We've got a group of welding-cell builders who want an arm from us to put in their own cells. It's a six-axis arc welding robot: they bolt it to a steel table, hang a torch on it and run it in spatter and grinding dust, shift after shift. We'd sell about 800 a year. Works cost has to land near €9,500 without torch and cabinet. We're a machine shop that buys in its castings, there's no money for permanent moulds, and eight fitters build everything.

It carries 6 kg, with the centre of mass up to 100 mm out from the flange and 100 mm off its axis. Reach is 1.3 m from the turning axis to the wrist centre, repeatability ±0.15 mm. The three big axes need at least 80°/s, the wrist axes 200°/s, and the whole arm turns at least 150° each way. Robots stand close together, so no more than 650 mm across the body. Keep it under 210 kg with torch, for the cell builders' hoists. If a big axis runs past its end at full speed, its gearing must survive. The welding hose is 28 mm thick and can tug with 100 N; the wrist mustn't feel that. A worn base cable must be changeable with the robot still bolted down, and the axes must remember their positions through a year switched off.

The table has four M16 threads through its 25 mm top, at 380 x 256 mm round the turning axis, and two 10 mm dowels 160 apart, 202 in front of it. The tool face is ISO 9409-1-40-4-M6. Our existing cabinet gives 200 V for 2.9 kW of motors; its two cables end in MS plugs, size 28 with 37 poles and size 32 with 52. The cells also have station switches round the front, rollers at about 240 mm radius and 218 above the table, which the arm has to trip as it turns.

The designer's answer:

## What the cell asks of each axis

I start from estimated masses: lower arm 14 kg, elbow housing with roll drive 14, forearm 11, wrist 3, payload 6. For L and U the worst static case is lower arm or forearm lying level, with the hose tugging; for R and B it is the payload's centre farthest from their axes.

| Axis | Needed | Drive | Rated / peak | Speed |
|---|---|---|---|---|
| S, turret | 130 J to stop from full speed (estimate) | 800 W, 160:1 | 290 / 640 N m | 110°/s |
| L, lower arm | 9.81 x (14 x 0.225 + 34 x 0.45) + 100 x 0.45 = 226 N m | same | 290 / 640 | 90°/s |
| U, elbow | 9.81 x (11 x 0.41 + 3 x 0.705 + 6 x 0.855) + 100 x 0.64 at the hose hanger = 179 N m | same | 290 / 640 | 110°/s |
| R, roll | 59 x 0.224 + 1.5 for the wrist + 100 x 0.157 at the hose clamp = 30 N m | 200 W, 80:1 | 34 / 74 | 240°/s |
| B, bend | 59 x 0.224 + 1.5 for the wrist = 15 N m | 150 W, 80:1 | 17 / 43 | 240°/s |
| T, flange | 59 x 0.1 = 6 N m | 150 W, 50:1 | 10 / 28 | 400°/s |

The main motor gives 2.6 N m, so 2.6 x 160 x 0.7 = 291 N m after losses. At 3,000 rpm that ratio turns 112°/s. S, at 130 J, has about 71 kg m² with its rotor; 640 N m brings it to speed in 0.21 s.

## Choices that shape the arm

| Question | Taken | Rejected | Why |
|---|---|---|---|
| Elbow drive | Motor at the shoulder, with crank and link rod | Motor on the elbow | Then L carries the forearm's moment too: at the elbow's open end, 36° short of straight, 226 + 115 x cos 36° = 319 N m before the motor's own weight, over 290 |
| Main ratio | 160 | 100 | 2.6 x 100 x 0.7 = 182 N m, under the 226 needed |
| Main motors | Frameless, shaft straight into the reducer | Housed servo, taken as 170 long | 2 x (134 + 24 + 170) = 656 mm across, over 650 |
| Lower arm | Sand casting | Milled from solid | A 40 kg block, most of it cut to chips, 800 times a year |

The two wrist motors lie lengthwise in the forearm, and each drives a toothed belt through a pair of mitre gears. With the link, the forearm keeps its pitch when only the lower arm moves. The centres are 450 in the arm and 180 in crank and elbow lever. At the elbow's open end the crank stands 60° off square to the rod, so peak torque puts 640 / (0.18 x cos 60°) = 7.1 kN in the rod. It acts 18 mm from the lever's face: 128 N m on a 20 mm pin, 163 MPa, or about 330 with the press fit's notch, which calls for 42CrMo4: quenched and tempered, it bears some 450 in reversed bending.

## Play-free joints

Strain wave reducers have practically no backlash. For cost, five are component sets that seat in our own pieces. Only the flange has a complete unit, which brings its own output bearing. Crossed roller bearings carry S and both shoulder outputs; the elbow has preloaded taper rollers and the rod preloaded angular contact pairs. Laminated shims set S, shoulder and elbow bearings, so that the castings' lengths needn't be held to hundredths.

Both shoulder drives at peak put 2 x 640 + 540 N x 0.215 m = 1,400 N m across the main bearing. Over the 280 mm roller circle that is 2 x 1,400 / 0.28 = 10 kN, far under its 150 kN; its 250 mm bore is there for the cables.

## Cables that turn with the turret

Two 16 mm harnesses enter the base, lie in rolling bends round its middle boss and rise through 30 mm holes in the hub, between motor and bearing. The bend radius is (172 - 62) / 2 = 55 mm. From the turret's junction, two 8 mm cables climb the lower arm to the elbow. The wrist motors' leads wind in four loose turns round the neck.

The welding hose wears fastest and stays outside. A clamp on the forearm and a hanger on the elbow take its tug before it reaches the wrist. The clamp's M5 threads end inside the 54 mm head of its post, with 6 mm of wall; in the 44 mm shank they would have 1 mm.

## Running into the ends at full speed

The main reducers bear 1,180 N m for a moment. L going back and the crank going down meet dampers: 59 and 88 J, with an estimated 830 and 1,120 N m on the reducers. Pads and buffers end the other strokes of lower arm and elbow.

S turns ±170° against one fixed post, which leaves no room to brake from full speed behind its switches. A steel dog therefore bends and takes the 130 J, with an estimated 1,050 N m on the reducer. Afterwards the dog alone is renewed.

## Castings, bar and sheet at 800 a year

| Pieces | Material | Process and what it asks |
|---|---|---|
| Base | cast iron | Sand cast with cores; it doesn't move, so weight is cheap |
| Turret, lower arm, elbow housing, forearm | aluminium A356 | Cored sand castings, 1° draft, 2.5 mm stock on most milled faces |
| Motor housings and caps, side and tail covers, wrist body | aluminium A356 | Sand cast, milled or bored |
| Turret hub, reducer housings | cast iron | Cast, turned, seats ground in line |
| Crank, link rod | ductile iron | Sand cast without cores |
| Output hubs, pins, small shafts | 42CrMo4 | Turned; bearing seats of hubs and pins ground |
| Elbow and bend caps, turn trunnion | aluminium 6061, 7075 | Turned from bar |
| Clamp rings, lids, switch and hose plates | mild steel S235 | Laser-cut |
| Stop dog | S355 | Laser-cut, dowel holes reamed with the turret |
| Stop pads | NBR | Pressed |

Mass decides the aluminium. The estimated 177 kg leaves 33 kg under the limit, and changing 33 / (7.2 / 2.7 - 1) = 20 kg of aluminium castings to iron would use that up. Turret, lower arm, elbow housing and forearm together weigh well over 20 kg.

Motors, brakes, encoders, reducers, bearings, seals, switches, dampers and connectors are bought. A steel strip of 5 x 16 on the turret's front trips the station switches.

## Building and serving it

Eight fitters need work that runs in parallel, so main bearing, motors, roll drive, wrist and forearm are bench sets. The order is base and main bearing, turret and S motor, lower arm and its drive, crank and its drive, elbow and rod, roll drive, forearm, then torch and hose.

The connector box's lid carries both sockets, the clamps and the base harnesses. It comes off as one set, and a cord draws the new harnesses through. Each reducer has a grease nipple and an outlet plug; the elbow bearings and the wrist motors' angle housings are packed for life.

## Check against the brief

| Target | Verdict |
|---|---|
| 6 kg at 100 / 100 mm | Met by calculation; R is closest, 30 of 34 N m with the hose tugging |
| Reach 1.3 m | Met: 1,302 mm at the elbow's open limit, with the wrist centre 655 mm from the elbow. At 645 it would be 1,293, 7 mm short; the longer forearm casting adds 10 x cos 21° = 9 mm, for about 2 N m more on U, 179 of 290 |
| ±0.15 mm | To be tested |
| 80 and 200°/s | Met: slowest are L at 90 and R and B at 240 |
| Turn 150° each way | Met: 170° |
| 650 mm across | Met: 580 over the motor caps |
| 210 kg | Met: 177 kg estimated with torch |
| Gearing survives an overrun | To be tested; U's damper leaves little in hand, 1,120 of 1,180 N m, the pads and buffers have no overrun figures yet, and S may bring more than 130 J at full reach with 6 kg. These loads must be worked out before release; an axis whose reducer would bear over 1,180 N m must be slowed toward 80°/s |
| Hose tug kept off the wrist | Clamp and hanger provided; to be tested |
| Base cables changed in place | Met by layout: the 30 mm holes pass the harnesses' sockets, 29 mm at the widest, one by one; time to be tested |
| A year switched off | Met: 8.5 Ah cell, 14,000 h against 8,760 |
| Table, tool face, cabinet, station switches | Met: M16 holes at 380 x 256 mm, dowel holes 160 apart and 202 in front; ISO 9409-1-40-4-M6; 3 x 800 + 200 + 2 x 150 = 2,900 W, sockets of 37 and 52 poles; strip at 240 mm radius, 218 up |
| €9,500 | Not costed; it decided sand castings and component sets. Prices of castings and bought parts, and our hours, must be added up before release |
| Spatter and dust, shift after shift | Lip seals, V-ring, O-rings and cable grommets are drawn; the covers have no gaskets, so their joints need sealant; life of reducers, bearings and moving cables is still to be calculated, and the sealing tried in a cell |
| 800 a year, eight fitters | Not shown: 100 robots each; a first build must give the hours |

Trade-offs I accept:
- A full-speed S overrun costs a dog.
- With this torch and hose guide, the controller must stop B 65° above straight. It must also keep the folded forearm off the base. This stays open until our existing cabinet is shown to hold both limits.
- Bending turns the flange slightly, which the controller takes out.
- Some cut edges on the large castings are broken by hand, about 0.5 mm with a scraper, before painting.

design.py (build123d, millimetres) builds the pieces and their assembly, and ends with product, the parts list, where each made piece names the folder of its shop programs. Its other words: bodies: what moves as one, the first standing still; joins: how the copies of a body hold; joints: a tree, each at 0 in the pose drawn; loops: pins that close a linkage; couples: gears, screws, belts and cables; cables: drawn only; order: each copy with the way it comes from, and how far; show: about six seconds of the product at work; stands: false if it is held, hung or bolted down; mounted: what a wall, door or bench holds; part_of: the larger machine; yearly: how many are made in a year; spec: the ratings, loads, sizes and flows of such a product; drives: what moves each axis; tools: tool points with their payload; tolerances: datums, sizes and fits that matter, by piece. Part 1 of 6:

FILE: design.py
"""Six-axis arc welding robot with a parallel link to the elbow: 6 kg payload, 1.3 m reach, 177 kg with its torch."""

import math
from collections import defaultdict, namedtuple
from contextlib import contextmanager
from functools import cache

from build123d import *


# Axes. The arm points to -x; S turns the turret, L the lower arm, U the elbow, R rolls, B bends, T turns the flange.
SHOULDER_X, SHOULDER_Z = -215, 555
ARM_LENGTH, ROLL_OFFSET, FOREARM_LENGTH, FLANGE_REACH = 450, 115, 655, 100
CRANK_LENGTH, CRANK_DROP, ROD_Y = 180, 6, 8
LEAN, PITCH, TORCH_TURN = 48.5, 8.5, -20  # lower arm back from upright, forearm above level, bracket toward +y

# Castings and fits
DRAFT, STOCK, LEAD_IN = 1, 2.5, 0.5
SLIP, CENTRING = 0.03, 0.01  # play of a pin or sleeve, and of each seat that centres a strain wave set: five of them leave it 0.025 off at most
GRIP, HUB_GRIP, SHRINK = 0.01, 0.04, 0.09  # interference of a bearing ring (k5, N7), of the rotor hub, and of a seal's sleeve or a stator, which are shrunk
SHIM, GRIT = 0.5, 0.2  # laminated shim, peeled from twice this to suit the measured stack; diamond-coated friction shim under a flexspline
NIP = 0.05  # a crossed roller bearing's clamp stands off its seat by this when it touches the ring
HUB_NIP = 0.02  # an output hub stands off its link by this when its bearing's inner ring is held: closing it clamps the ring with 50 kN of the screws' 150
SPOT_FACE, PLUG_FACE = 1.5, 2  # depth of the seat for a screw's head, and for a screw plug's, in a cast skin
GREASE_WAY, GREASE_THREAD = 4, 8  # bore, and depth of the M6 for a nipple or plug
LEAD_WAY = (32, 18)  # through every piece between tail and forearm; passes a wrist motor's plug of 22 x 11
END_GAP = 0.2  # a pin ends short of what its retainer clamps
PITCHES = {3: 0.5, 4: 0.7, 5: 0.8, 6: 1, 8: 1.25, 10: 1.5, 12: 1.75}
CLEARANCE = {3: 3.4, 4: 4.5, 5: 5.5, 6: 6.6, 8: 9, 10: 11, 12: 13.5, 16: 18}
HEAD = {3: (5.5, 2.5), 4: (7, 3), 5: (8.5, 4), 6: (10, 5), 8: (13, 6), 10: (16, 8), 12: (18, 10)}  # ISO 4762: head, key
COUNTERBORE = {3: 6.5, 4: 8, 5: 10, 6: 11, 8: 15, 10: 18}

# Strain wave component sets 40, 20 and 17
Wave = namedtuple("Wave", "od width pcd count screw length pd boss bore boss_pcd boss_count proud hub shaft key")
MAIN = Wave(135, 17, 120, 12, 6, 53, 101.6, 64, 32, 50, 8, 7.4, 31.4, 14, 5)
ROLL = Wave(70, 7.5, 62, 12, 3, 33.5, 50.8, 32, 16, 24, 8, 4.7, 20.9, 9, 3)
BEND = Wave(60, 6.5, 54, 12, 3, 32.5, 43.18, 27.2, 11, 19, 6, 4.6, 18.8, 8, 0)
MAIN_WASHER, SMALL_WASHER = 3, 2  # rings under the flexsplines' screw heads
MAIN_RATIO, ROLL_RATIO, BEND_RATIO, TURN_RATIO = 160, 80, 80, 50

# Bearings and lip seals: bore, outside, width
S_BEARING, SHOULDER_BEARING, CRANK_BEARING = (250, 310, 25), (80, 120, 16), (80, 100, 10)
MOTOR_FRONT, MOTOR_REAR, ELBOW_BEARING, ROD_BEARING = (17, 35, 10), (15, 32, 9), (30, 55, 17), (20, 42, 12)
ROLL_REAR, ROLL_FRONT, WRIST_BEARING, SMALL_BEARING, PILOT_BEARING = (35, 55, 10), (40, 62, 12), (60, 78, 10), (8, 22, 7), (6, 13, 5)
MAIN_SEAL, MOTOR_SEAL = (90, 110, 7.5), (17, 30, 7)
ELBOW_SEAL, ROLL_SEAL, WRIST_SEAL = (38, 55, 7), (35, 47, 7), (66, 78, 6)
SHIMS = {"Main inner shim": (250, 266), "Main outer shim": (294, 310), "Shoulder outer shim": (109, 119), "Crank shim": (80.1, 86), "Motor shim": (26, 31.8),
         "Elbow shim": (48, 54.8), "Roll shim": (35, 42), "Wrist shim": (60, 65.5), "Gear shim": (8.1, 12)}  # bore, outside

# Base
BASE_R, BASE_WALL, BASE_TOP = 200, 12, 156
RIM_R, RIM_LOW, RIM_TOP, RIM_PCD = 229, 108, 122, 432
RIM_HOLES = (46, 58, 93, 128, 163)  # degrees from the rear, each side: threads for zone dogs
EARTH_ANGLE = -RIM_HOLES[1]
RIM_SEAT_Z, RIM_SEAT_D = RIM_TOP - SPOT_FACE, 23  # spot faces for the earth bolt, which the dog passes over, and for the stop post, which the S switches sense
FOOT_X, FOOT_Y, FOOT_H, ANCHOR_X, ANCHOR_Y = 211, 150, 17, 190, 128
ANCHOR_DEPTH = 25  # thread of the anchor bolts in the cell's steel table
S_BEARING_Z, S_SEAT_Z = 112, 131  # main bearing's lower face and the circular spline's seat
BASE_FLOOR, BOSS_ROOF, SEAL_TRACK_Z = (18, 30), 76, 90  # the floor's hollow middle boss carries the flexspline
BASE_PINS = 160  # two holes 10 H7 in the front foot take the table's dowels
S_GREASE_ANGLE, S_GREASE_Z, S_MARK_ANGLE = 60, 10, 75
CLAMP_T, OUTER_PCD, INNER_PCD, DOWEL_PCD, HUB_D = 6, 334, 236, 224, 266
TURRET_PCD, TURRET_BOLTS = 232, (-16, 0, 16, 164, 180, 196)  # under the hatch, and under three holes between the legs
CABLE_R, CABLE_ANGLE, CABLE_HOLE = 104, 36, 30  # two harness ways through hub and turret floor, which pass the plugs
BASE_HARNESS, UPPER_CABLE, MOTOR_LEAD, WRIST_LEAD, SWITCH_LEAD = 16, 8, 9, 8, 3
UPPER_HARNESS = 2 * UPPER_CABLE  # a power and a signal cable side by side
POWER_TAIL, SIGNAL_TAIL, EARTH_CORE = 4.5, 3, 2.4  # loose cores between a cable's jacket and its plug or socket
LINER_R, LINER_T, LINER_PCD, LINER_ANGLE = (54, 182), 1.5, 270, 35  # the harnesses slide on it
TAPE, TAPE_SWEEP = (0.5, 50), 125  # and on this, which covers the wall so many degrees each side of the front
HARNESS_BENDS = {"Power": -158, "Signal": -225}  # degrees from the rear to each rolling bend with S at zero
STOP_POST_D, STOP_POST_H, STOP_POST_SUNK = 22, 27.5, 10  # its screw's head lies flush, and is part of the switches' target
BASE_PAD_X, PAD_X = 213, 205  # rear faces of base and turret
BOX_W, BOX_H, BOX_D, BOX_Z, BOX_WALL, LID_T = 200, 108, 94, 58, 6, 3
BOX_SCREWS, LID_SCREWS, SOCKET_Y = (150, 70), (182, 90), 52
Shell = namedtuple("Shell", "size poles thread flange screws screw")
POWER_SHELL, SIGNAL_SHELL = Shell(28, 37, 44.45, 50.8, 39.7, 3), Shell(32, 52, 50.8, 57.2, 44.5, 4)  # MS3102; neither plug fits the other's socket
EARTH_SCREW = (-80, 0)  # in the box's back wall
BATTERY_DEPTH, BATTERY_WAY, BATTERY_COVER, BATTERY_SCREWS, BATTERY_T = 45, (76, 66), (102, 84), (90, 54), 2  # in the box's far side
BOARD_SIZE, BOARD_SCREWS, BOARD_T, BOARD_POST = (72, 58), (64, 50), 1.6, 10
BOARD_PLUG, CELL_Y, CELL_SCREWS = (20, 22), -4, 31.8
WINDOW = (120, 56)  # way from box to base for the harnesses and a hand
SHELF_T, SHELF_STEM, SHELF_HEAD, SADDLE_Y, SADDLE_SCREWS = 4, (60, 44), (24, 116), 40, 28  # on the lid; carries the harnesses' clamps

# Latching connectors with two rows of crimp contacts, Mini-Fit HCS and Micro-Fit 3.0: pitch, end walls, depth, the latch's stand-off,
# the socket's length behind and before its panel, the plug's length beyond it, and amperes a pole
Series = namedtuple("Series", "pitch walls depth latch back front out amps")
MINI, MICRO = Series(4.2, 1.2, 9.6, 4, 12, 10.5, 10, 13), Series(3, 0.85, 8.3, 2.7, 6.5, 9, 7, 5)
CONNECTORS = {"Motor": (MINI, 6), "Encoder": (MICRO, 8), "Harness": (MICRO, 12), "Wrist": (MICRO, 14), "Switch": (MICRO, 4)}  # series, poles
PANEL_T, PANEL_POST, SOCKET_EARS = 1.5, 30, 5  # the plates that they snap into, and what a cut-out has more for the ears

# Turret
DRUM_R, DRUM_LOW, DRUM_EDGE, DRUM_CROWN, FLOOR_T, TURRET_WALL = 205, 158, 252, 262, 19, 11
LEG_Y, LEDGE_Z, CHEEK_IN, CHEEK_OUT, CHEEK_R, CHEEK_BORE = 160, 453, 77, 125, 86, 136
BOSS_X, BOSS_Z, BOSS_Y = (-145, -66), (315, 411), 165
EYE_X, LEDGE_Y, LEAD_X, LEAD_SLOT = -50, 142, -107, (36, 20)
SILL, SILL_SLOPE, STOP_PAD, STOP_PAD_Y, STOP_PAD_SCREWS = (-205.5, 347.5), 30, (46, 40, 22), -32, 24  # the lower arm meets the pad 7 degrees past its range
PAD_SUNK = 15  # a pad's screw heads lie 9 under its face
SILL_REAR, SILL_REAR_SLOPE = (-178, 359), 50
BACK_STOP, CRANK_STOP = 94, 66.5  # the lower arm meets its damper so far back from upright, the crank its own so far below level
DAMPER_D, DAMPER_H, DAMPER_ROOM, BACK_DAMPER, CRANK_DAMPER_Y, CRANK_DAMPER_TILT = 37, 33, 50, (53, 114), -30, 20
CRANK_SWITCH, BRACKET_SCREWS = (44.5, 32.5), 15  # its lock nut's y, and its height on the sill; the rod's lower retainer covers it at 65.5 degrees
L_SWITCH_R, L_SWITCH_ANGLES = 96, (31.8, 69.7)  # degrees below the rear; the arm's root covers one 1.5 to 2 degrees past each end of its range
SWITCH_PLATE, SWITCH_WAY, SWITCH_SCREW, SWITCH_SHIFT = (39, 17, 4), 13, 19, 2.5  # a round switch is set by sliding its plate so far each way
HATCH_X, HATCH_Z, HATCH, HATCH_WAY, HATCH_SCREWS, HATCH_T = 144, 266, (96, 168), (84, 120), (76, 128), 2
HOOD_Z, HOOD_TOP, HOOD_R, HOOD_FLANGE, HOOD_T, MOTOR_WAY = 263, 305, 82, 93, 6, 86  # the S motor lifts out here
HOOD_PCD, HOOD_SCREWS = 202, (36, 144, 216, 324)
JUNCTION, JUNCTION_SCREWS = (76, 116), (26, 58)  # lies level under the hatch, its plugs pointing up
JUNCTION_PITCH, JUNCTION_Y, SWITCH_PITCH = 26, (40, 9.5, -17, -43.5), 19  # leave 12 or more for a finger on every side of a plug
SWITCH_Z, SWITCH_BOX, SWITCH_SCREWS, SWITCH_WALL = 202, (110, 84, 27), (92, 66), 6
SWITCH_Y, SWITCH_BAR, SWITCH_HOLES, SWITCH_LEAD_WAY = 26, (8, 40), (16, 34), 14  # the S switches: section and length, threads above the face
DOG_T, DOG_W, DOG_L, DOG_BAR, DOG_Z, DOG_DOWELS, DOG_SCREWS, DOG_BUFFER = 12, 15, 89, (68, 24), 220, 52, 26, (12, 18, 4)
CAM_R, CAM_Z, CAM_SECTION, CAM_BAR, CAM_BAR_TOP = 238, 218, (5, 16), 25, 452

# Main drive, along its axis from the circular spline's seat
SEAT_Y, MOTOR_FACE, MOTOR_FLANGE, MOTOR_BACK, SHIELD_T = 134, 8, 10, 78, 8
FLANGE_D, MOTOR_PCD, MOTOR_BOLTS = 168, 155, (50, 90, 130, 230, 270, 310)
MOTOR_R, MOTOR_FLATS, SHIELD_SCREWS = 72, (140, 86), (118, 70)
STATOR_D, STATOR_Z, STATOR_L, ROTOR_BORE, ROTOR_SEAT = 115, 44, 25, 72, 22
STATOR_SEAT, STATOR_KEYWAY = STATOR_D - SHRINK, (4.1, 2)  # 0.024 tight at 60 K warmer, which holds 110 N m; a set screw's dog lies in the stack's keyway
FRONT_BEARING_Z, REAR_BEARING_Z = 33, 72
BRAKE_D, BRAKE_L, BRAKE_PCD, BRAKE_BORE, ENCODER_L, ENCODER_FOOT, ENCODER_PCD = 64, 30, 56, 12, 20, 4, 40
BRAKE_PILOT, ENCODER_PILOT, PILOT_L, DISC_HUB = 26, 22, 2, (-2, 10, 13)  # spigots that centre the read head; the code disc's foot, floor and top
CAP_R, CAP_H, CAP_FLANGE, CAP_COLLAR, CAP_PCD, LEAD_BOX, GLAND_Z = 38, 70, 10, 20, 85, (64, 38), 16
LEAD_HOLE, MOTOR_EARTH, DRAIN_R, DRAIN_ANGLE, HOUSING_DOWELS = (49, -7), (39, 7), 63, 60, (20, 200)
HUB_PCD, HUB_SUNK = 62, 9  # seven M8 and a dowel hold an output hub on its link
LOBE_Y, SPACER_L = 75, 10  # faces of the arm's root
HUB_SEAT = SHOULDER_BEARING[0] - CENTRING  # h5

# Lower arm, crank and rod
ARM_FRONT, ARM_REAR, ARM_Y, ARM_WALL, ROOT_R, ROOT_TOP = -63, 42, 62, 9, 72, 95
ROOT_POCKET, ROOT_RIM = (60, 8), 7  # legs and depth of the three-cornered pocket in the root's near side; the far side stays flat for the switches
FORK_Z, FORK_FLOOR, FORK_IN, FORK_OUT, FORK_R = 342, 365, 58, 89, 49
BUMPER_X, BUMPER_Y, BUMPER_BOSS, BUMPER_H = -48, 32, 24.5, 25
ELBOW_RANGE, FOLD_STOP, OPEN_STOP = (-61, 54), -63.5, 55.5  # from square to the lower arm; the crank meets a buffer, the rod's upper eye a pad
ROD_PAD, ROD_PAD_Y, ROD_PAD_SCREWS = (64, 48, 20), 20, 44
ELBOW_CAM_R, SWITCH_GAP = 50, 2  # two ribs on the elbow's lug pass the arm angle switch
HARNESS_Y, HARNESS_CLIP_Z, HARNESS_IN_Z, ARM_EARTH_Y = 34, 150, 208, 12  # on the arm's back
HOSE_HOLES = ((20, 205), (20, 235))  # in the near side, for the user's hose clips; the inner harness clip is screwed opposite the upper one
MOUTH_AT, MOUTH_W, MOUTH_T, FAIRLEAD = (21, -31, 343), 48, 10, (36, 28, 42)  # the harness leaves through a slanting face; thread, bore and flange
ANVIL, ANVIL_Y = (17, 42), (43, 72)  # meets the turret's damper, clear of the harness
CRANK_HUB_Y, CRANK_Y, EYE_R, ROD_HALF, RETAINER_PCD, RETAINER_T = -55, (-40, -10), 28, 16, 11, 5
CRANK_WEB = (38, 22)  # radii at hub and eye
ROD_STEPS, ROD_FRONT, ROD_REAR, ROD_HEAD = (82, 185, 250), -27, 12, 33
ROD_SCREWS = (42, 72)  # in its back, above the lower eye
CLIP_GROOVE, CLIP_T, CLIP_WIDTH, CLIP_LUG, CLIP_GAP, CLIP_HOLE = 44.5, 1.75, 4.1, 5.9, 7.1, 2.5  # DIN 472 42, in the rod's eyes
LUG_Y, ELBOW_SPACER, ELBOW_CAP_PCD, ELBOW_CAP_T = 55, 13, 80, 8

# Elbow housing and roll drive, from the elbow axis
NECK_X, HOUSING_Y, HOUSING_TOP, HOUSING_LOW, HOUSING_TAIL, HOUSING_WALL = -78, 80, 180, 12, 243, 7
SEAM, SEAM_SLOPE, TAIL_SCREWS = (50, 180), 28.5, ((62, 65), (196, 65))
FEEDER_HOLES = ((-5, 142), (45, 140), (72, 128), (120, 107), (-8, 95), (50, 92))
ELBOW_CABLE, ELBOW_GLAND = (76, -27), 32  # harness way in the housing's floor, which passes its sockets
WRIST_JUNCTION, WRIST_JUNCTION_AT, WRIST_JUNCTION_FOOT = (64, 76), (160, 0, 23), (25, -13)  # in the tail
NECK_D, NECK_PILOT, NECK_PCD, NECK_FLANGE, NECK_L, NECK_BARREL, NECK_CABLE_R = 124, 94, 106, 20, 150, 72, 47.5
SLEEVE_R, SLEEVE_T, SLEEVE_Z, SLEEVE_SCREWS, SLEEVE_GAP = 60, 1.5, (-160, -6), (-153, -13), 0.5
ADAPTER_Z, ADAPTER_PCD, ROLL_MOTOR_PILOT, ROLL_MOTOR_PCD = (5, 20), 82, 40, 63
ROLL_REAR_Z, ROLL_FACE, ROLL_FLANGE, ROLL_PCD, FORE_PILOT, FORE_CABLE_R = -37, -167, 10, 82, 40, 43.5
ROLL_RELIEF_D, ROLL_RELIEF_L = 56, 1  # behind the front bearing, so that the neck's shoulder touches only its outer ring
ROLL_BOLTS, ROLL_DOWEL_R = (30, 60, 120, 150, 210, 240, 300, 330), 36
HANGER_X, HANGER_SCREWS, HANGER_T, HANGER_D, HANGER_FOOT = -12, (44, 56), 6, 14, (42, -10)
HANGER_PATH = ((42, -48), (70, 62), (290, 0))  # straight length, then bend in degrees toward the rear
HANGER_BEND_R = 40

# Forearm, from the wrist centre
FORE_R, FORE_Y, FORE_GAP, FORE_WALL, COVER_END, FORE_END = 50, 68, 53, 7, 355, 410
COVER_H, COVER_SCREWS, COVER_SCREW_Z, COVER_LUG = 22, (0, 120, 235, 347), 45, 7
BELLY, BELLY_Z, BELLY_STEP = (128, 172, 275, 335), -60, 2.5  # under the motors: a slope, then two flats, each a step lower
BELT_CENTRES, BELT_Y, MOTOR_Y, GEAR_BACK, MOTOR_REACH = 165, 77.5, 25, 20, 32
ANGLE_SCREWS, ANGLE_FLANGE, PULLEY_Y, LIP_Y, LIP_D = (28, 62), 3.5, 70, 68.5, 18
SMALL_KEY, GEAR_KEY_Z, BEND_WASHER = (3, 8), 14.5, 6
TRUNNION_D, TRUNNION_FLANGE, TRUNNION_PCD, TRUNNION_Y, WRIST_BEARING_Y, BEND_CUP_Y = 66, 82, 74, 60, 25, 19
HOSE_X, HOSE_SCREWS, HOSE_RISER, HOSE_PLATE_T, HOSE_POST, HOSE_D, HOSE_CLAMP = 177, (84, 100), 8, 6, 64, 28, (58, 24, 44)

# Wrist and tool, from the wrist centre
WRIST_R, WRIST_Y, WRIST_NECK, NOSE_R, NOSE_END = 48, FORE_GAP - 3, 53, 45, 80  # the fork's inner faces stay as cast
UNIT_SEAT = 69.5  # of the flange's reducer
ISO_PCD, ISO_RIM, ISO_RECESS = 40, 50, 25  # ISO 9409-1-40-4-M6
SENSOR_R, SENSOR_PCD, MOUNT_T, SENSOR_L, BRACKET_PCD, BRACKET_T = 50, 88, 10, 30, 40, 12
POST_X, POST_SECTION, POST_L, TORCH_X, TORCH_CLAMP_D = 148, (16, 20), 137, 187, 28
TORCH_CLAMPS, TORCH_CLAMP, TORCH_SCREWS = (-127, -169), (52, 22), 39  # heights under the flange; width, height; screw spacing

# Stepped diamond pins: diameter and length of the pressed shank, the head's length, the size over its two lands, and a land's width
# They clock a piece that a dowel or pilot locates, and let that distance stray by hole x play / (2 x land): 0.12 at the sensor, 0.06 at the flange.
Diamond = namedtuple("Diamond", "d shank head over land")
SENSOR_PIN, FLANGE_PIN = Diamond(4, 7, 6.8, 5.97, 1), Diamond(4, 6, 4, 2.97, 0.75)

# Strain wave unit 17 of the flange, with a solid input shaft
UNIT_OD = 84  # flange diameter
UNIT_FT = 7  # flange thickness
UNIT_PCD = 74  # flange bolt circle
UNIT_N = 12  # flange screws
UNIT_HOLE = 3.5  # flange screw holes
UNIT_BODY = 64  # body diameter below and above the flange, h7 below
UNIT_DEPTH = 23.5  # body below the seat
UNIT_OUTZ = 20  # output face above the seat
UNIT_OUTD = 54  # output face diameter
UNIT_OPCD = 40  # output bolt circle, with a dowel hole 3 H7
UNIT_ON = 8  # output threads
UNIT_OM = 3  # output thread
UNIT_PILOT = 26  # recess in the output, H7
UNIT_IND = 32  # boss of the input bearings
UNIT_SHAFT = 8  # input shaft, with a keyseat

X, Y, Z = Vector(1, 0, 0), Vector(0, 1, 0), Vector(0, 0, 1)
UP = (Align.CENTER, Align.CENTER, Align.MIN)
DOWN = (Align.CENTER, Align.CENTER, Align.MAX)


# ---------------------------------------------------------------- places and outlines

def facing(x, y, z, normal):
    """A place on a face, its z pointing out of the metal."""
    return Plane((x, y, z), x_dir=Y if abs(normal.X) > 0.99 else (X - normal * normal.X), z_dir=normal).location


def level(z):
    return Pos(0, 0, z)


def under(z):
    return facing(0, 0, z, -Z)


def polar(radius, angle):
    return radius * math.cos(math.radians(angle)), radius * math.sin(math.radians(angle))


def around(at, pcd, angles, start=0):
    """Places on a bolt circle: so many evenly spaced, or at the angles listed."""
    angles = [start + 360 * k / angles for k in range(angles)] if isinstance(angles, int) else angles
    return [at * Pos(*polar(pcd / 2, a)) for a in angles]


def radial(z, radius, angles):
    return [Rot(0, 0, a) * facing(radius, 0, z, X) for a in angles]


def corners(at, size):
    return [at * Pos(u * size[0] / 2, v * size[1] / 2) for u, v in ((1, 1), (-1, 1), (-1, -1), (1, -1))]


def pair(at, spacing):
    return [at * Pos(s * spacing / 2, 0) for s in (1, -1)]


def outline(*points):
    """A polygon; a third number rounds that corner."""
    with BuildSketch() as sketch:
        Polygon(*[p[:2] for p in points], align=None)
        for x, y, radius in (p for p in points if p[2:] > (0,)):
            fillet(sketch.vertices().sort_by_distance((x, y, 0))[0], radius)
    face = sketch.sketch.face()
    return face if face.normal_at().Z > 0 else -face


def wrap(*circles):
    """The outline of a band drawn anticlockwise round circles (x, y, radius)."""
    runs = []
    for (x0, y0, r0), (x1, y1, r1) in zip(circles, circles[1:] + circles[:1]):
        out = math.degrees(math.atan2(y1 - y0, x1 - x0) - math.acos((r0 - r1) / math.hypot(x1 - x0, y1 - y0)))
        runs.append((Vector(x0, y0) + polar(r0, out), Vector(x1, y1) + polar(r1, out)))
    with BuildSketch() as sketch:
        with BuildLine():
            for (a, b), (c, _) in zip(runs, runs[1:] + runs[:1]):
                Line(a, b)
                TangentArc(b, c, tangent=b - a)
        make_face()
    return sketch.sketch.face()


def oblong(length, width, radius, x=0, y=0):
    return outline(*[(x + u * length / 2, y + v * width / 2, radius) for u, v in ((1, 1), (-1, 1), (-1, -1), (1, -1))])


def disc(radius, x=0, y=0):
    return Face(Wire.make_circle(radius, Plane((x, y, 0))))


def oval(length, width):
    with BuildSketch() as sketch:
        SlotOverall(length, width) if length > width else Circle(width / 2)
    return sketch.sketch.face()


def block(face, height, at=Pos(), edge=0, draft=DRAFT):
    """An outline raised with draft; edge rounds its top."""
    with BuildPart() as part:
        extrude(face, height, taper=draft)
        if edge:
            fillet(part.faces().sort_by(Axis.Z)[-1].edges(), edge)
    return part.part.moved(at)


def across(face, half, edge=0, draft=DRAFT):
    """A side outline (x, z) drawn out to both sides of the parting at y = 0."""
    with BuildPart() as part:
        add(block(face, half, Plane.XZ.location, edge, draft))
        mirror(about=Plane.XZ)
    return part.part


def cove(face, radius, at):
    """The blend at the foot of a wall with this outline."""
    with BuildPart() as part:
        extrude(Face(face.outer_wire().offset_2d(radius + 1)), 2, dir=-Z)
        extrude(face, radius + 0.5)
        fillet(part.edges().filter_by(lambda e: face.distance_to(e @ 0.5) < 0.01), radius)
    return part.part.moved(at)


def spun(*points, at=Pos()):
    """A body of revolution from (radius, z) corners."""
    with BuildPart() as part:
        with BuildSketch(Plane.XZ):
            add(outline(*points))
        revolve(axis=Axis.Z)
    return part.part.moved(at)


# ---------------------------------------------------------------- machined features
# Each cuts the piece that is being built, and is kept in its list of features for the machinist.

def feature(part, kind, places, cutter, **sizes):
    places = places if isinstance(places, list) else [places]
    add([cutter.moved(at) for at in places], mode=Mode.SUBTRACT)
    vars(part).setdefault("features", []).append(dict(kind=kind, places=places, **sizes))


def finished(part):
    piece = part.part
    piece.features, piece.profile = vars(part).get("features", []), vars(part).get("profile")
    return piece


def plug(d, depth, rise=0.0):
    return Solid.make_cylinder(d / 2, depth + rise, Plane((0, 0, -depth)))


def faced(part, at, length, width, stock=STOCK):
    """An open face, milled flat at this place."""
    feature(part, "face", at, Solid.make_box(length, width, stock + 2, Plane((-length / 2, -width / 2, 0))), length=length, width=width, stock=stock)


def bored(part, at, d, depth, cored=0, island=0, fit=False, through=False, lead=LEAD_IN):
    """A round seat or spot face; cored: the hole that is there before; island: a pilot left standing in it. The mouth or pilot of a fit has a lead-in."""
    lead = lead if fit else 0
    mouth = [(d / 2, -lead), (d / 2 + lead, 0)] if lead and not island else [(d / 2, 0)]
    tip = [(island / 2 - lead, 0), (island / 2, -lead)] if lead and island else [(island / 2, 0)]
    cutter = spun((island / 2, -depth), (d / 2, -depth), *mouth, *tip)
    feature(part, "bore", at, cutter, d=d, depth=depth, cored=cored, island=island, fit=fit, through=through, lead=lead)


def drilled(part, at, d, depth, through=True, ream=False, rise=0):
    feature(part, "hole", at, plug(d, depth, rise), d=d, depth=depth, through=through, ream=ream, rise=rise)


def spot_faced(part, at, d, depth):
    feature(part, "counterbore", at, plug(d, depth), d=d, depth=depth, rise=0)


def cleared(part, at, m, depth, sunk=0, wide=0):
    """Clearance holes for screws of size m; sunk and wide: depth and, if it isn't the usual one, diameter of the counterbore."""
    if sunk:
        spot_faced(part, at, wide or COUNTERBORE[m], sunk)
    drilled(part, at, CLEARANCE[m], depth)


def tapped(part, at, m, depth, through=False, rise=0, pitch=None):
    pitch = pitch or PITCHES[m]
    cutter = plug(m, depth, rise) if through else plug(m, depth, rise) + plug(m - pitch, depth + 2 * pitch)
    feature(part, "thread", at, cutter, d=m, pitch=pitch, depth=depth, through=through, rise=rise)


def grease_way(part, at, depth, rise=0):
    """The thread for a nipple or plug, and the way from it to a grease room."""
    tapped(part, at, 6, GREASE_THREAD, rise=rise)
    drilled(part, at, GREASE_WAY, depth, rise=rise)


def zero_mark(part, at):
    """One of two dots that face each other across a joint at its zero. They tell the motor's turn, and the encoder the place within it"""
    drilled(part, at, 3, 1.5, through=False, rise=1)


def slotted(part, at, length, width, depth, through=False):
    """A keyseat or adjusting slot along x of the place, length over all."""
    with BuildPart() as cutter:
        with BuildSketch(Plane.XY.offset(-depth)):
            SlotOverall(length, width)
        extrude(amount=depth + 0.01)
    feature(part, "slot", at, cutter.part, length=length, width=width, depth=depth, through=through)


def grooved(part, at, d, width, bore):
    """A circlip groove in a bore, from the place downward."""
    feature(part, "groove", at, plug(d, width), d=d, width=width, bore=bore)


def turned(part, *points):
    """Revolves (diameter, z) corners about Z; a third number chamfers that corner."""
    corner = [Vector(p[0] / 2, p[1]) for p in points]
    part.profile = []
    for k, p in enumerate(points):
        ends = [corner[k] + (corner[n] - corner[k]).normalized() * p[2] for n in (k - 1, (k + 1) % len(points))] if len(p) > 2 else [corner[k]]
        part.profile += [(round(e.X, 4), round(e.Y, 4)) for e in ends]
    add(spun(*part.profile))


def sleeve(bore, outside, length, edge=0.3):
    with BuildPart() as part:
        turned(part, (bore, 0, edge), (outside, 0, edge), (outside, length, edge), (bore, length, edge))
    return finished(part)


def spline_screws(at, wave):
    return around(at, wave.pcd, wave.count, 15)


def boss_ring(wave, thickness):
    """A flat ring with the holes of a flexspline's boss."""
    with BuildPart() as part:
        with BuildSketch():
            Circle(wave.boss / 2)
            Circle(wave.bore / 2, mode=Mode.SUBTRACT)
            with Locations(around(Pos(), wave.boss_pcd, wave.boss_count)):
                Circle(CLEARANCE[wave.screw] / 2, mode=Mode.SUBTRACT)
        extrude(amount=thickness)
    return part.part


def cup_end(wave):
    return wave.proud + wave.width - wave.length


def boss_top(wave):
    return cup_end(wave) + 0.084 * wave.pd


def hub_top(wave):
    return wave.width + wave.proud


# ---------------------------------------------------------------- base

BASE_PAD = facing(BASE_PAD_X, 0, BOX_Z, X)
S_CUP_Z = S_SEAT_Z + cup_end(MAIN) - GRIT
S_CLAMP_Z = S_BEARING_Z + S_BEARING[2] + SHIM
ANCHORS = corners(level(FOOT_H), (2 * ANCHOR_X, 2 * ANCHOR_Y))
S_NIPPLE, = radial(S_GREASE_Z, BASE_R, [S_GREASE_ANGLE])
BEARING_NIPPLE = facing(BASE_R + 1, 0, S_BEARING_Z + S_BEARING[2] / 2, X)  # over the connector box
LINER_SCREWS = around(Pos(), LINER_PCD, 2, LINER_ANGLE)
EARTH_SEAT, POST_SEAT = around(level(RIM_SEAT_Z), RIM_PCD, (EARTH_ANGLE, 180))


def cable_ways(at):
    return around(at, 2 * CABLE_R, (CABLE_ANGLE, -CABLE_ANGLE))


@cache
def base_casting():
    inner = BASE_R - BASE_WALL
    with BuildPart() as part:
        add(spun((0, -STOCK), (BASE_R, -STOCK), (BASE_R, RIM_TOP - 2), (BASE_R + 4, RIM_TOP - 2), (BASE_R + 3, BASE_TOP, 2), (0, BASE_TOP)))
        with BuildSketch() as rim:
            Circle(RIM_R)
            with Locations((RIM_R + 186, 0)):
                Rectangle(2 * RIM_R, 2 * RIM_R, mode=Mode.SUBTRACT)
            with Locations((-ANCHOR_X - 3, ANCHOR_Y + 2), (-ANCHOR_X - 3, -ANCHOR_Y - 2), (ANCHOR_X + 3, ANCHOR_Y + 2), (ANCHOR_X + 3, -ANCHOR_Y - 2)):
                Circle(23, mode=Mode.SUBTRACT)  # room for a socket on the anchor bolts
        extrude(rim.sketch.moved(level(RIM_LOW)), RIM_TOP - RIM_LOW, taper=DRAFT)
        add(block(oblong(2 * FOOT_X, 2 * FOOT_Y, 14), FOOT_H + 1.5 + STOCK, level(-STOCK), edge=2))
        add(cove(disc(BASE_R - 0.2), 9, level(FOOT_H + 1.3)) & block(oblong(2 * FOOT_X - 6, 2 * FOOT_Y - 6, 11), 14, level(FOOT_H), draft=20))
        add(block(oblong(70, BOX_W + 2, 6, x=BASE_PAD_X + STOCK - 35), BOX_Z + BOX_H / 2 + STOCK, level(-STOCK), draft=0))
        low, top = BASE_FLOOR
        add(spun((0, -9), (inner, -9), (inner, low, 3), (30, low, 14), (28, BOSS_ROOF, 8), (0, BOSS_ROOF)), mode=Mode.SUBTRACT)
        add(spun((0, S_CUP_Z + 5), (43, S_CUP_Z + 5), (45, top, 8), (inner, top, 5), (inner, 96, 8), (146, 96), (146, S_BEARING_Z + STOCK), (152, S_BEARING_Z + STOCK),
                 (152, S_CLAMP_Z + STOCK), (182, S_CLAMP_Z + STOCK, 2), (182, BASE_TOP + 9), (0, BASE_TOP + 9)), mode=Mode.SUBTRACT)
        add(block(oval(*WINDOW), 50, BASE_PAD * under(9), draft=0), mode=Mode.SUBTRACT)
    return part.part


@cache
def make_base():
    with BuildPart() as part:
        add(base_casting())
        faced(part, under(0), 2 * BASE_PAD_X + 8, 2 * BASE_R + 4)
        drilled(part, around(under(0) * Pos(9 - FOOT_X, 0), BASE_PINS, 2, 90), 10, 12, through=False, ream=True)
        clamp_seat = level(S_CLAMP_Z - NIP)
        bored(part, level(S_CLAMP_Z + STOCK), 358, STOCK + NIP, cored=304)
        bored(part, clamp_seat, S_BEARING[1] + CENTRING, S_BEARING[2] + SHIM - NIP, cored=292, fit=True)
        bored(part, level(S_CUP_Z + 5), 100, 2)
        bored(part, level(S_CUP_Z + 3), 100, 3, island=MAIN.bore - CENTRING, fit=True)
        bored(part, level(S_CUP_Z), 122, S_CUP_Z - SEAL_TRACK_Z, island=HUB_SEAT, fit=True)  # for the seal's sleeve
        tapped(part, around(level(S_CUP_Z), MAIN.boss_pcd, MAIN.boss_count), 6, 16)
        tapped(part, around(clamp_seat, OUTER_PCD, 12, 15), 6, 14)
        tapped(part, [at * under(BASE_FLOOR[0]) for at in LINER_SCREWS], 6, BASE_FLOOR[1] - BASE_FLOOR[0], through=True)
        tapped(part, S_NIPPLE, 6, BASE_WALL + 0.5, through=True)
        tapped(part, level(S_CUP_Z + 3), 6, S_CUP_Z + 3 - BOSS_ROOF, through=True)  # the grease tube ends in it
        spot_faced(part, BEARING_NIPPLE * level(4), 16, 4)
        grease_way(part, BEARING_NIPPLE, BASE_R + 1.5 - S_BEARING[1] / 2)
        zero_mark(part, radial(BASE_TOP - 6, BASE_R + 3, [S_MARK_ANGLE]))
        tapped(part, around(level(RIM_TOP), RIM_PCD, [s * a for a in RIM_HOLES for s in (1, -1)] + [180]), 10, RIM_TOP - RIM_LOW, through=True)
        spot_faced(part, [at * level(SPOT_FACE) for at in (EARTH_SEAT, POST_SEAT)], RIM_SEAT_D, SPOT_FACE)
        cleared(part, corners(under(0), (2 * ANCHOR_X, 2 * ANCHOR_Y)), 16, FOOT_H + 1.5)
        spot_faced(part, [at * level(1.5) for at in ANCHORS], 33, 1.5)
        faced(part, BASE_PAD, BOX_W + 4, BOX_H + 10)
        tapped(part, corners(BASE_PAD, BOX_SCREWS), 6, 12)
    return finished(part)


@cache
def make_floor_liner():
    """Slit at the rear, so that it winds in through the main bearing's seat"""
    inner, outer = LINER_R
    with BuildPart() as part:
        with BuildSketch():
            Circle(outer)
            Circle(inner, mode=Mode.SUBTRACT)
            Rectangle(2 * outer, 6, align=(Align.MIN, Align.CENTER), mode=Mode.SUBTRACT)
            with Locations(LINER_SCREWS):
                Circle(CLEARANCE[6] / 2, mode=Mode.SUBTRACT)
        extrude(amount=LINER_T)
    return part.part


@cache
def make_outer_clamp_ring():
    with BuildPart() as part:
        with BuildSketch():
            Circle(176)
            Circle(HUB_D / 2 + 2, mode=Mode.SUBTRACT)
            with Locations(around(Pos(), OUTER_PCD, 12, 15)):
                Circle(CLEARANCE[6] / 2, mode=Mode.SUBTRACT)
        extrude(amount=CLAMP_T)
    return part.part


@cache
def make_inner_clamp_ring():
    with BuildPart() as part:
        with BuildSketch():
            Circle(133)
            Circle(80, mode=Mode.SUBTRACT)
            with Locations(around(Pos(), INNER_PCD, 12, 15)):
                Circle(CLEARANCE[6] / 2, mode=Mode.SUBTRACT)
            with Locations(cable_ways(Pos())):
                Circle(CABLE_HOLE / 2 + 0.5, mode=Mode.SUBTRACT)
        extrude(amount=CLAMP_T)
    return part.part


@cache
def make_turret_hub():
    """Carries the main bearing's inner ring, the circular spline and the S motor; z = 0 is the spline's seat"""
    low, ring, top, nose = (z - S_SEAT_Z for z in (S_BEARING_Z + NIP, S_CLAMP_Z, DRUM_LOW, SEAL_TRACK_Z - 1))
    seat, spline, seal = S_BEARING[0] - CENTRING, MAIN.od + CENTRING, nose + 1 + MAIN_SEAL[2]
    with BuildPart() as part:
        turned(part, (MAIN_SEAL[1], nose, 1), (130, nose, 1), (130, low), (seat, low, 1), (seat, ring), (HUB_D, ring, 0.5), (HUB_D, top, 1), (172, top, 1),
               (172, MOTOR_FACE), (spline, MOTOR_FACE, 0.5), (spline, 0), (104, 0, 0.5), (104, seal), (MAIN_SEAL[1], seal))
        tapped(part, spline_screws(Pos(), MAIN), 6, 15)
        tapped(part, around(level(MOTOR_FACE), MOTOR_PCD, MOTOR_BOLTS), 6, 13)
        tapped(part, around(level(top), TURRET_PCD, TURRET_BOLTS), 10, 20)
        tapped(part, around(under(low), INNER_PCD, 12, 15), 6, 12)
        drilled(part, around(level(top), DOWEL_PCD, 2, 60), 10 - 2 * GRIP, 12, through=False, ream=True)
        bored(part, cable_ways(level(top)), CABLE_HOLE, top - low, through=True)
    return finished(part)


@cache
def make_stop_post():
    floor = STOP_POST_H - STOP_POST_SUNK
    with BuildPart() as part:
        turned(part, (CLEARANCE[10], 0), (STOP_POST_D, 0, 0.5), (STOP_POST_D, STOP_POST_H, 1), (17, STOP_POST_H), (17, floor), (CLEARANCE[10], floor))
    return finished(part)


BATTERY_SEAT = facing(BOX_W / 2 + 1, 0, BATTERY_DEPTH, X)


@cache
def connector_box_casting():
    """z runs from the base's pad to the lid."""
    top = under(BOX_D + STOCK)
    with BuildPart() as part:
        add(block(oblong(BOX_W + 2, BOX_H + 2, 6), BOX_D + 2 * STOCK, top))
        add(block(oblong(*BATTERY_COVER, 4), 5 + STOCK, BATTERY_SEAT * level(-5)))
        (a, b), (c, d) = (BOX_W / 2 - BOX_WALL + 1, BOX_H / 2 - BOX_WALL + 1), (LID_SCREWS[0] / 2 - 7, LID_SCREWS[1] / 2 - 7)
        quarter = [(a, d, 2), (c, d, 3), (c, b, 2)]  # round a lid screw's boss
        room = outline(*[(u * x, v * y, r) for u, v in ((1, 1), (-1, 1), (-1, -1), (1, -1)) for x, y, r in quarter[::u * v]])
        add(block(room, BOX_D + STOCK - 8, top), mode=Mode.SUBTRACT)
        add(block(oval(*WINDOW), 14, under(10), draft=2), mode=Mode.SUBTRACT)
        add(block(oblong(*BATTERY_WAY, 3), 24, BATTERY_SEAT * under(4), draft=0), mode=Mode.SUBTRACT)
    return part.part


BOX_PLUG = facing(1 - BOX_W / 2, 17, 56, -X)
SOCKETS = {"Power": (POWER_SHELL, -SOCKET_Y), "Signal": (SIGNAL_SHELL, SOCKET_Y)}


def socket_screws(at, shell):
    return corners(at, (shell.screws, shell.screws))


@cache
def make_connector_box():
    with BuildPart() as part:
        add(connector_box_casting())
        faced(part, under(0), BOX_W + 4, BOX_H + 4)
        cleared(part, corners(under(0), BOX_SCREWS), 6, 8)
        tapped(part, under(0) * Pos(EARTH_SCREW[0], -EARTH_SCREW[1]), 5, 8, through=True)
        faced(part, level(BOX_D), BOX_W + 4, BOX_H + 4)
        tapped(part, corners(level(BOX_D), LID_SCREWS), 5, 12)
        faced(part, BATTERY_SEAT, BATTERY_COVER[0] + 2, BATTERY_COVER[1] + 2)
        tapped(part, corners(BATTERY_SEAT, BATTERY_SCREWS), 4, 9)
        spot_faced(part, BOX_PLUG * level(PLUG_FACE), 34, PLUG_FACE)
        tapped(part, BOX_PLUG, 12, 7, through=True, pitch=1.5)  # air inlet, plugged
    return finished(part)


@cache
def make_box_lid():
    with BuildPart() as part:
        with BuildSketch():
            RectangleRounded(BOX_W + 2, BOX_H + 2, 6)
            with Locations(corners(Pos(), LID_SCREWS)):
                Circle(CLEARANCE[5] / 2, mode=Mode.SUBTRACT)
            add([disc(shell.thread / 2 - 0.7, x) for shell, x in SOCKETS.values()], mode=Mode.SUBTRACT)
        extrude(amount=LID_T)
        for shell, x in SOCKETS.values():
            tapped(part, socket_screws(Pos(x, 0, LID_T), shell), shell.screw, LID_T, through=True)
    return finished(part)


SADDLES = [Pos(-SHELF_STEM[0] - SHELF_HEAD[0] / 2, s * SADDLE_Y, SHELF_T) * Rot(0, 0, 90) for s in (1, -1)]


@cache
def make_harness_shelf():
    """Welded to the lid, so that lid, sockets, clamps and both harnesses are made up on the bench and changed as one"""
    (stem, neck), (head, width) = SHELF_STEM, SHELF_HEAD
    half = [(0, neck / 2, 0), (-stem, neck / 2, 4), (-stem, width / 2, 3), (-stem - head, width / 2, 3)]
    with BuildPart() as part:
        extrude(outline(*half, *[(x, -y, r) for x, y, r in half[::-1]]), SHELF_T)
        tapped(part, [at for saddle in SADDLES for at in pair(saddle, SADDLE_SCREWS)], 4, SHELF_T, through=True)
    return finished(part)


@cache
def make_battery_cover():
    """Carries the backup board, which comes out with it on a slack lead"""
    with BuildPart() as part:
        with BuildSketch():
            RectangleRounded(*BATTERY_COVER, 4)
            with Locations(corners(Pos(), BATTERY_SCREWS)):
                Circle(CLEARANCE[4] / 2, mode=Mode.SUBTRACT)
            with Locations(corners(Pos(), BOARD_SCREWS)):
                Circle(CLEARANCE[3] / 2, mode=Mode.SUBTRACT)
        extrude(amount=BATTERY_T)
    return part.part


@cache
def make_backup_board():
    """Keeps the six absolute encoders counting while the cabinet is off"""
    with BuildPart() as part:
        with BuildSketch():
            Rectangle(*BOARD_SIZE)
            with Locations(corners(Pos(), BOARD_SCREWS)):
                Circle(1.6, mode=Mode.SUBTRACT)
            with Locations(pair(Pos(0, CELL_Y), CELL_SCREWS)):  # for the cell's holder
                Circle(1.9, mode=Mode.SUBTRACT)
        extrude(amount=BOARD_T)
    return part.part


# ---------------------------------------------------------------- turret

TURRET_PAD = facing(PAD_X, 0, SWITCH_Z, X)
STOP_SEAT = Plane((SILL[0], STOP_PAD_Y, SILL[1]), x_dir=Y, z_dir=(-polar(1, SILL_SLOPE)[0], 0, polar(1, SILL_SLOPE)[1])).location
HATCH_SEAT = Pos(HATCH_X, 0, HATCH_Z)
FLOOR_TOP = DRUM_LOW + FLOOR_T
JUNCTION_SEAT, JUNCTION_FEET = Pos(HATCH_X, 0, FLOOR_TOP), corners(Pos(), JUNCTION_SCREWS)
TURRET_EARTH = JUNCTION_SEAT * Pos(-JUNCTION_SCREWS[0] / 2, 0) * Rot(0, 0, 90)
DOG_SEAT = facing(PAD_X, 0, DOG_Z, X)
SWITCH_FACE = RIM_SEAT_Z + STOP_POST_H + SWITCH_GAP - SWITCH_Z
SWITCH_SEATS = pair(Pos(0, SWITCH_FACE, SWITCH_BOX[2] - SWITCH_WALL), 2 * SWITCH_Y)
SWITCH_LEAD_WAYS = pair(TURRET_PAD * Pos(0, SWITCH_FACE + SWITCH_BAR[1] + 3 * SWITCH_LEAD), 2 * SWITCH_Y)
SILL_FACET = Pos(SILL_REAR[0], 0, SILL_REAR[1]) * Rot(0, SILL_REAR_SLOPE, 0)
BRACKET_SEAT = SILL_FACET * Pos(0, CRANK_SWITCH[0])
BRACKET_FEET = pair(Pos(0, 7), BRACKET_SCREWS)
BACK_SEAT = Pos(SHOULDER_X, 0, SHOULDER_Z) * Rot(0, BACK_STOP, 0) * facing(ARM_REAR + ANVIL[0] + DAMPER_H, *BACK_DAMPER, -X)
CRANK_SEAT = Pos(SHOULDER_X, CRANK_DAMPER_Y, SHOULDER_Z) * Rot(0, CRANK_STOP, 0) * Pos(CRANK_LENGTH, 0) * Rot(0, -CRANK_DAMPER_TILT, 0) * level(2 - EYE_R - DAMPER_H)
L_SWITCH_SEATS = [facing(SHOULDER_X, CHEEK_OUT - 3, SHOULDER_Z, Y) * Rot(0, 0, a - 90) * Pos(0, L_SWITCH_R) for a in L_SWITCH_ANGLES]

HARNESS_OUT, *CAPPED = around(level(DRUM_CROWN + 1), TURRET_PCD, TURRET_BOLTS[3:])


def shoulder(y):
    return facing(SHOULDER_X, y, SHOULDER_Z, Y * math.copysign(1, y))


def ledge(x, y):
    """A place on the drafted top of a leg."""
    return Pos(x, 0, LEDGE_Z + 2.6) * Rot(-math.copysign(DRAFT, y), 0, 0) * Pos(0, y)


def lead_slot(side):
    return ledge(LEAD_X, side * (LEDGE_Y - 4))


def side_bosses(side, xs=BOSS_X):
    return [facing(x, side * BOSS_Y, z, Y * side) for x in xs for z in BOSS_Z]


def turret_lean(inset):
    """The curved front of the head, which leans forward from the drum. Rows: height, x at the middle, x at the sides, blend into the flanks."""
    half = LEG_Y + 1 - inset
    with BuildPart() as part:
        for z, middle, side, blend in ((222, -197, -103, 90), (456, -264, -251, 24), (660, -322, -309, 24)):
            with BuildSketch(Plane.XY.offset(z)) as section:
                with BuildLine():
                    ThreePointArc((side + inset * 1.3, half), (middle + inset, 0), (side + inset * 1.3, -half))
                    Polyline((side + inset * 1.3, -half), (120, -half), (120, half), (side + inset * 1.3, half))
                make_face()
                fillet(section.vertices().group_by(Axis.X)[0], blend - inset)
        loft(ruled=True)
    return part.part


def turret_head(inset):
    """Both legs and the sill between them; with an inset, the room inside."""
    top, rear = LEDGE_Z + 2.6 - 2.2 * inset, -30 - inset
    sill = [Vector(*SILL) + Vector(*polar(along, 90 - SILL_SLOPE)) + Vector(*polar(1.4 * inset, -SILL_SLOPE)) for along in (-26, 26 - 2 * inset)]
    facet = [(p.X, p.Z, 2) for p in ((SILL_FACET * Pos(along, 0, -1.4 * inset)).position for along in (2 * inset - 15, 33 + inset / 2))]
    with BuildPart() as part:
        add(across(outline((-340, 226), (rear + 100, 226), (rear, 415 - inset / 2, 20), (rear, top, 8), (-340, top)), LEG_Y - inset, edge=5))
        add(turret_lean(inset), mode=Mode.INTERSECT)
        add(across(outline((-360, sill[0].Y), (sill[0].X, sill[0].Y), (sill[1].X, sill[1].Y, 2), *facet,
                           (-140 - inset, DRUM_CROWN + 1 - inset, 8), (140, DRUM_CROWN + 1 - inset), (140, 700), (-360, 700)), CHEEK_IN + inset, draft=0), mode=Mode.SUBTRACT)
        add(block(disc(HOOD_FLANGE + 2 + inset), LEDGE_Z, level(HOOD_Z - inset), draft=0), mode=Mode.SUBTRACT)  # the S motor's flange passes
    return part.part


def turret_room(inset):
    with BuildPart() as part:
        add(spun((0, DRUM_LOW + FLOOR_T * inset / TURRET_WALL), (DRUM_R - inset, DRUM_LOW + FLOOR_T * inset / TURRET_WALL, 6), (DRUM_R - inset, DRUM_EDGE - inset, 6),
                 (0, DRUM_CROWN - inset)))
        add(turret_head(inset))
    return part.part


def hood_outline(grow):
    with BuildSketch() as sketch:
        Circle(HOOD_FLANGE + grow)
        with Locations([Rot(0, 0, a) * Pos(HOOD_PCD / 2 - 8, 0) for a in HOOD_SCREWS]):
            SlotCenterToCenter(16, 14 + 2 * grow)
    return sketch.sketch.face()


@cache
def turret_casting():
    with BuildPart() as part:
        add(spun((0, DRUM_LOW - STOCK), (DRUM_R, DRUM_LOW - STOCK), (DRUM_R, DRUM_EDGE, 5), (0, DRUM_CROWN)))
        add(turret_head(0))
        add(cove(oblong(140, 2 * LEG_Y - 0.4, 20, -30), 10, level(DRUM_EDGE - 0.5)))
        add(block(hood_outline(2), HOOD_Z - DRUM_EDGE, level(DRUM_EDGE), draft=0))
        web = block(wrap((SHOULDER_X, SHOULDER_Z, CHEEK_R - 2), (-290, LEDGE_Z - 12, 6), (-48, LEDGE_Z - 12, 6)), CHEEK_OUT - 3 - CHEEK_IN, Plane.XZ.offset(CHEEK_IN).location,
                    edge=3) & turret_lean(1)
        add([web, web.mirror(Plane.XZ)])
        for side in (1, -1):
            add(block(disc(CHEEK_R + 0.5), CHEEK_OUT + STOCK - CHEEK_IN, shoulder(side * CHEEK_IN)))
            add([block(disc(18.2), 10 + BOSS_Y - LEG_Y + 1.6, at * level(LEG_Y - BOSS_Y - 10), draft=10) for at in side_bosses(side)])
        add(block(wrap((0, 0, DAMPER_D / 2), (32, -17, 2), (32, 17, 2)), 26, BACK_SEAT * level(-26), draft=0))
        add(block(oblong(*HATCH, 8), 26 + STOCK, HATCH_SEAT * level(-26), draft=0))
        add(across(oblong(30, SWITCH_BOX[1] + 4, 4, PAD_X + STOCK - 14, SWITCH_Z + 1), SWITCH_BOX[0] / 2 + 1))
        add(turret_room(TURRET_WALL) - block(disc(DAMPER_ROOM / 2 + 7), 30, CRANK_SEAT * under(12), edge=5, draft=0), mode=Mode.SUBTRACT)
        add(block(disc(DAMPER_ROOM / 2), DAMPER_H, CRANK_SEAT, draft=0), mode=Mode.SUBTRACT)
        hollow = outline((-238, 420), (-52, 420), (-52, 438, 4), (-116, 536, 6), (-160, 482, 20), (-238, 462, 4))  # runs up from the leg into the web
        hollow = block(hollow, CHEEK_OUT - 3 - CHEEK_IN - 2 * TURRET_WALL - 1, Plane.XZ.offset(CHEEK_IN + TURRET_WALL + 1).location, draft=0)
        add([hollow, hollow.mirror(Plane.XZ)], mode=Mode.SUBTRACT)
        ways = [oval(2 * CABLE_R, CABLE_HOLE + 10).moved(Rot(0, 0, s * CABLE_ANGLE) * Pos(CABLE_HOLE / 2 + 5, 0)) for s in (1, -1)]
        add([block(face, FLOOR_T + 10, level(DRUM_LOW - 6), draft=0) for face in (disc(90), *ways)], mode=Mode.SUBTRACT)
        add(block(disc(CABLE_HOLE / 2), 24, HARNESS_OUT * under(1), draft=0), mode=Mode.SUBTRACT)
        add([block(oval(*LEAD_SLOT), 32, lead_slot(side) * under(1), draft=0) for side in (1, -1)], mode=Mode.SUBTRACT)
        add(block(disc(MOTOR_WAY), 30, under(HOOD_Z + 1), draft=0), mode=Mode.SUBTRACT)
        add(block(oblong(*HATCH_WAY, 10), 42, HATCH_SEAT * level(-36), draft=0), mode=Mode.SUBTRACT)
        with Locations(shoulder(CHEEK_IN)):
            Cylinder(MAIN_SEAL[1] / 2 - STOCK, 5 * CHEEK_OUT, mode=Mode.SUBTRACT)
    return part.part


@cache
def make_turret():
    with BuildPart() as part:
        add(turret_casting())
        faced(part, under(DRUM_LOW), 2 * DRUM_R + 4, 2 * DRUM_R + 6)
        cleared(part, around(under(DRUM_LOW), TURRET_PCD, TURRET_BOLTS), 10, FLOOR_T)
        tapped(part, [at * under(-FLOOR_T) for at in (TURRET_EARTH, *[JUNCTION_SEAT * foot for foot in JUNCTION_FEET])], 5, FLOOR_T, through=True)
        drilled(part, around(under(DRUM_LOW), DOWEL_PCD, 2, -60), 10 + SLIP, 14, through=False, ream=True)
        for side in (1, -1):
            cored = MAIN_SEAL[1] - 2 * STOCK
            bored(part, shoulder(side * (CHEEK_OUT + STOCK)), 2 * CHEEK_R + 4, STOCK, cored=cored)
            bored(part, shoulder(side * CHEEK_OUT), CHEEK_BORE, 13, cored=cored, fit=True)
            bored(part, shoulder(side * (CHEEK_OUT - 13)), SHOULDER_BEARING[1] + CENTRING, CHEEK_OUT - 13 - LOBE_Y - SPACER_L, cored=cored, fit=True)
            bored(part, shoulder(side * (LOBE_Y + SPACER_L)), MAIN_SEAL[1], LOBE_Y + SPACER_L - CHEEK_IN, cored=cored, fit=True, through=True)
            tapped(part, around(shoulder(side * CHEEK_OUT), MOTOR_PCD, MOTOR_BOLTS), 6, 15)
            drilled(part, around(shoulder(side * CHEEK_OUT), MOTOR_PCD, HOUSING_DOWELS), 6 - 2 * GRIP, 6, through=False, ream=True)
            bored(part, [at * level(1.6) for at in side_bosses(side)], 36, 1.6)
            tapped(part, side_bosses(side), 10, BOSS_Y - LEG_Y + TURRET_WALL + 8, through=True)
            tapped(part, ledge(EYE_X, side * LEDGE_Y), 12, 28, through=True)
        drilled(part, L_SWITCH_SEATS, SWITCH_WAY, CHEEK_OUT - 3 - CHEEK_IN)
        tapped(part, [at * Pos(SWITCH_SCREW, 0) for at in L_SWITCH_SEATS], 5, 13)
        zero_mark(part, radial(DRUM_LOW + 6, DRUM_R, [S_MARK_ANGLE]) + [facing(SHOULDER_X - CHEEK_R - 0.5, CHEEK_IN + 5, SHOULDER_Z, -X)])
        faced(part, HATCH_SEAT, HATCH[0] + 2, HATCH[1] + 2)
        tapped(part, corners(HATCH_SEAT, HATCH_SCREWS), 5, 10)
        tapped(part, around(level(HOOD_Z), HOOD_PCD, HOOD_SCREWS), 5, 18, through=True)
        spot_faced(part, CAPPED, 24, 20)  # the driver's way
        faced(part, TURRET_PAD, SWITCH_BOX[0] + 6, SWITCH_BOX[1] + 10, stock=STOCK + 1)
        tapped(part, corners(TURRET_PAD, SWITCH_SCREWS), 6, 11)
        drilled(part, pair(DOG_SEAT, DOG_DOWELS), 10 - 2 * GRIP, 16, ream=True)
        tapped(part, pair(DOG_SEAT, DOG_SCREWS), 6, 13, through=True)
        drilled(part, SWITCH_LEAD_WAYS, SWITCH_LEAD_WAY, 16)
        tapped(part, pair(STOP_SEAT, STOP_PAD_SCREWS) + [BACK_SEAT, CRANK_SEAT], 6, 12.5)
        tapped(part, [BRACKET_SEAT * at for at in BRACKET_FEET], 4, 9)
    return finished(part)


@cache
def motor_hood_casting():
    """Covers the S motor; z = 0 is its seat."""
    with BuildPart() as part:
        add(block(hood_outline(0), HOOD_T + STOCK, level(-STOCK)))
        add(spun((0, 1), (HOOD_R + 4, 1), (HOOD_R + 4, HOOD_T), (HOOD_R, HOOD_T, 3), (HOOD_R - 1.5, HOOD_TOP - HOOD_Z, 12), (0, HOOD_TOP - HOOD_Z)))
        add(block(disc(HOOD_R - HOOD_T), HOOD_TOP - HOOD_Z - HOOD_T + STOCK, level(-STOCK), edge=12 - HOOD_T, draft=2), mode=Mode.SUBTRACT)
    return part.part


@cache
def make_motor_hood():
    with BuildPart() as part:
        add(motor_hood_casting())
        faced(part, under(0) * Pos(-7, 0), 2 * HOOD_FLANGE + 20, 2 * HOOD_FLANGE + 4)
        cleared(part, around(under(0), HOOD_PCD, HOOD_SCREWS), 5, HOOD_T)
        spot_faced(part, around(level(HOOD_T), HOOD_PCD, HOOD_SCREWS), COUNTERBORE[5], SPOT_FACE)
    return finished(part)


@cache
def make_hatch_cover():
    with BuildPart() as part:
        with BuildSketch():
            RectangleRounded(*HATCH, 8)
            with Locations(corners(Pos(), HATCH_SCREWS)):
                Circle(CLEARANCE[5] / 2, mode=Mode.SUBTRACT)
        extrude(amount=HATCH_T)
    return part.part


# The junction's sockets. From the front: a row for encoders, one for motors and brakes, one for switches.
JUNCTION_SOCKETS = {f"{axis} {use}": (upper if axis == "upper" else main, Pos(x, y)) for axis, y in zip(("upper", "L", "S", "U"), JUNCTION_Y)
                    for use, x, upper, main in (("signal", -JUNCTION_PITCH, "Harness", "Encoder"), ("power", 0, "Wrist", "Motor"))}
JUNCTION_SOCKETS |= {f"{name} switch": ("Switch", Pos(JUNCTION_PITCH, (2.5 - k) * SWITCH_PITCH)) for k, name in enumerate(("L back", "L forward", "S far", "S near", "crank", "arm"))}


def connector(kind):
    """Its series and its width."""
    series, poles = CONNECTORS[kind]
    return series, series.pitch * poles / 2 + series.walls


def socket_panel(size, feet, sockets):
    with BuildPart() as part:
        with BuildSketch():
            RectangleRounded(*size, 8)
            with Locations(feet):
                Circle(CLEARANCE[5] / 2, mode=Mode.SUBTRACT)
            for kind, at in sockets.values():
                series, width = connector(kind)
                with Locations(at):
                    Rectangle(series.depth + 0.2, width + SOCKET_EARS, mode=Mode.SUBTRACT)
        extrude(amount=PANEL_T)
    return part.part


@cache
def make_harness_junction():
    return socket_panel(JUNCTION, JUNCTION_FEET, JUNCTION_SOCKETS)


@cache
def make_switch_plate():
    """Holds a round switch over its way, and slides under one screw"""
    length, width, thickness = SWITCH_PLATE
    with BuildPart() as part:
        with BuildSketch():
            with Locations((SWITCH_SCREW / 2 + 0.5, 0)):
                RectangleRounded(length, width, 6)
            with Locations((SWITCH_SCREW, 0)):
                SlotCenterToCenter(2 * SWITCH_SHIFT, CLEARANCE[5], mode=Mode.SUBTRACT)
        extrude(amount=thickness)
        tapped(part, level(thickness), 8, thickness, through=True, pitch=1)
    return finished(part)


SWITCH_PLUG = facing(PLUG_FACE - SWITCH_BOX[0] / 2, -12, 12, -X)


def switch_screws(at):
    return [at * Pos(0, height, SWITCH_WALL) for height in SWITCH_HOLES]


@cache
def switch_housing_casting():
    """Covers the dog, which it doesn't touch, and holds the two S overtravel switches. They sense the stop post at 171.5 degrees, and slide 0.6 each way."""
    width, height, depth = SWITCH_BOX
    with BuildPart() as part:
        add(block(oblong(width, height, 7), depth + STOCK, level(-STOCK), edge=3))
        add(block(oblong(DOG_BAR[0] + 6, height, 4, y=-SWITCH_WALL), depth - SWITCH_WALL + STOCK, level(-STOCK), edge=2, draft=2), mode=Mode.SUBTRACT)
    return part.part
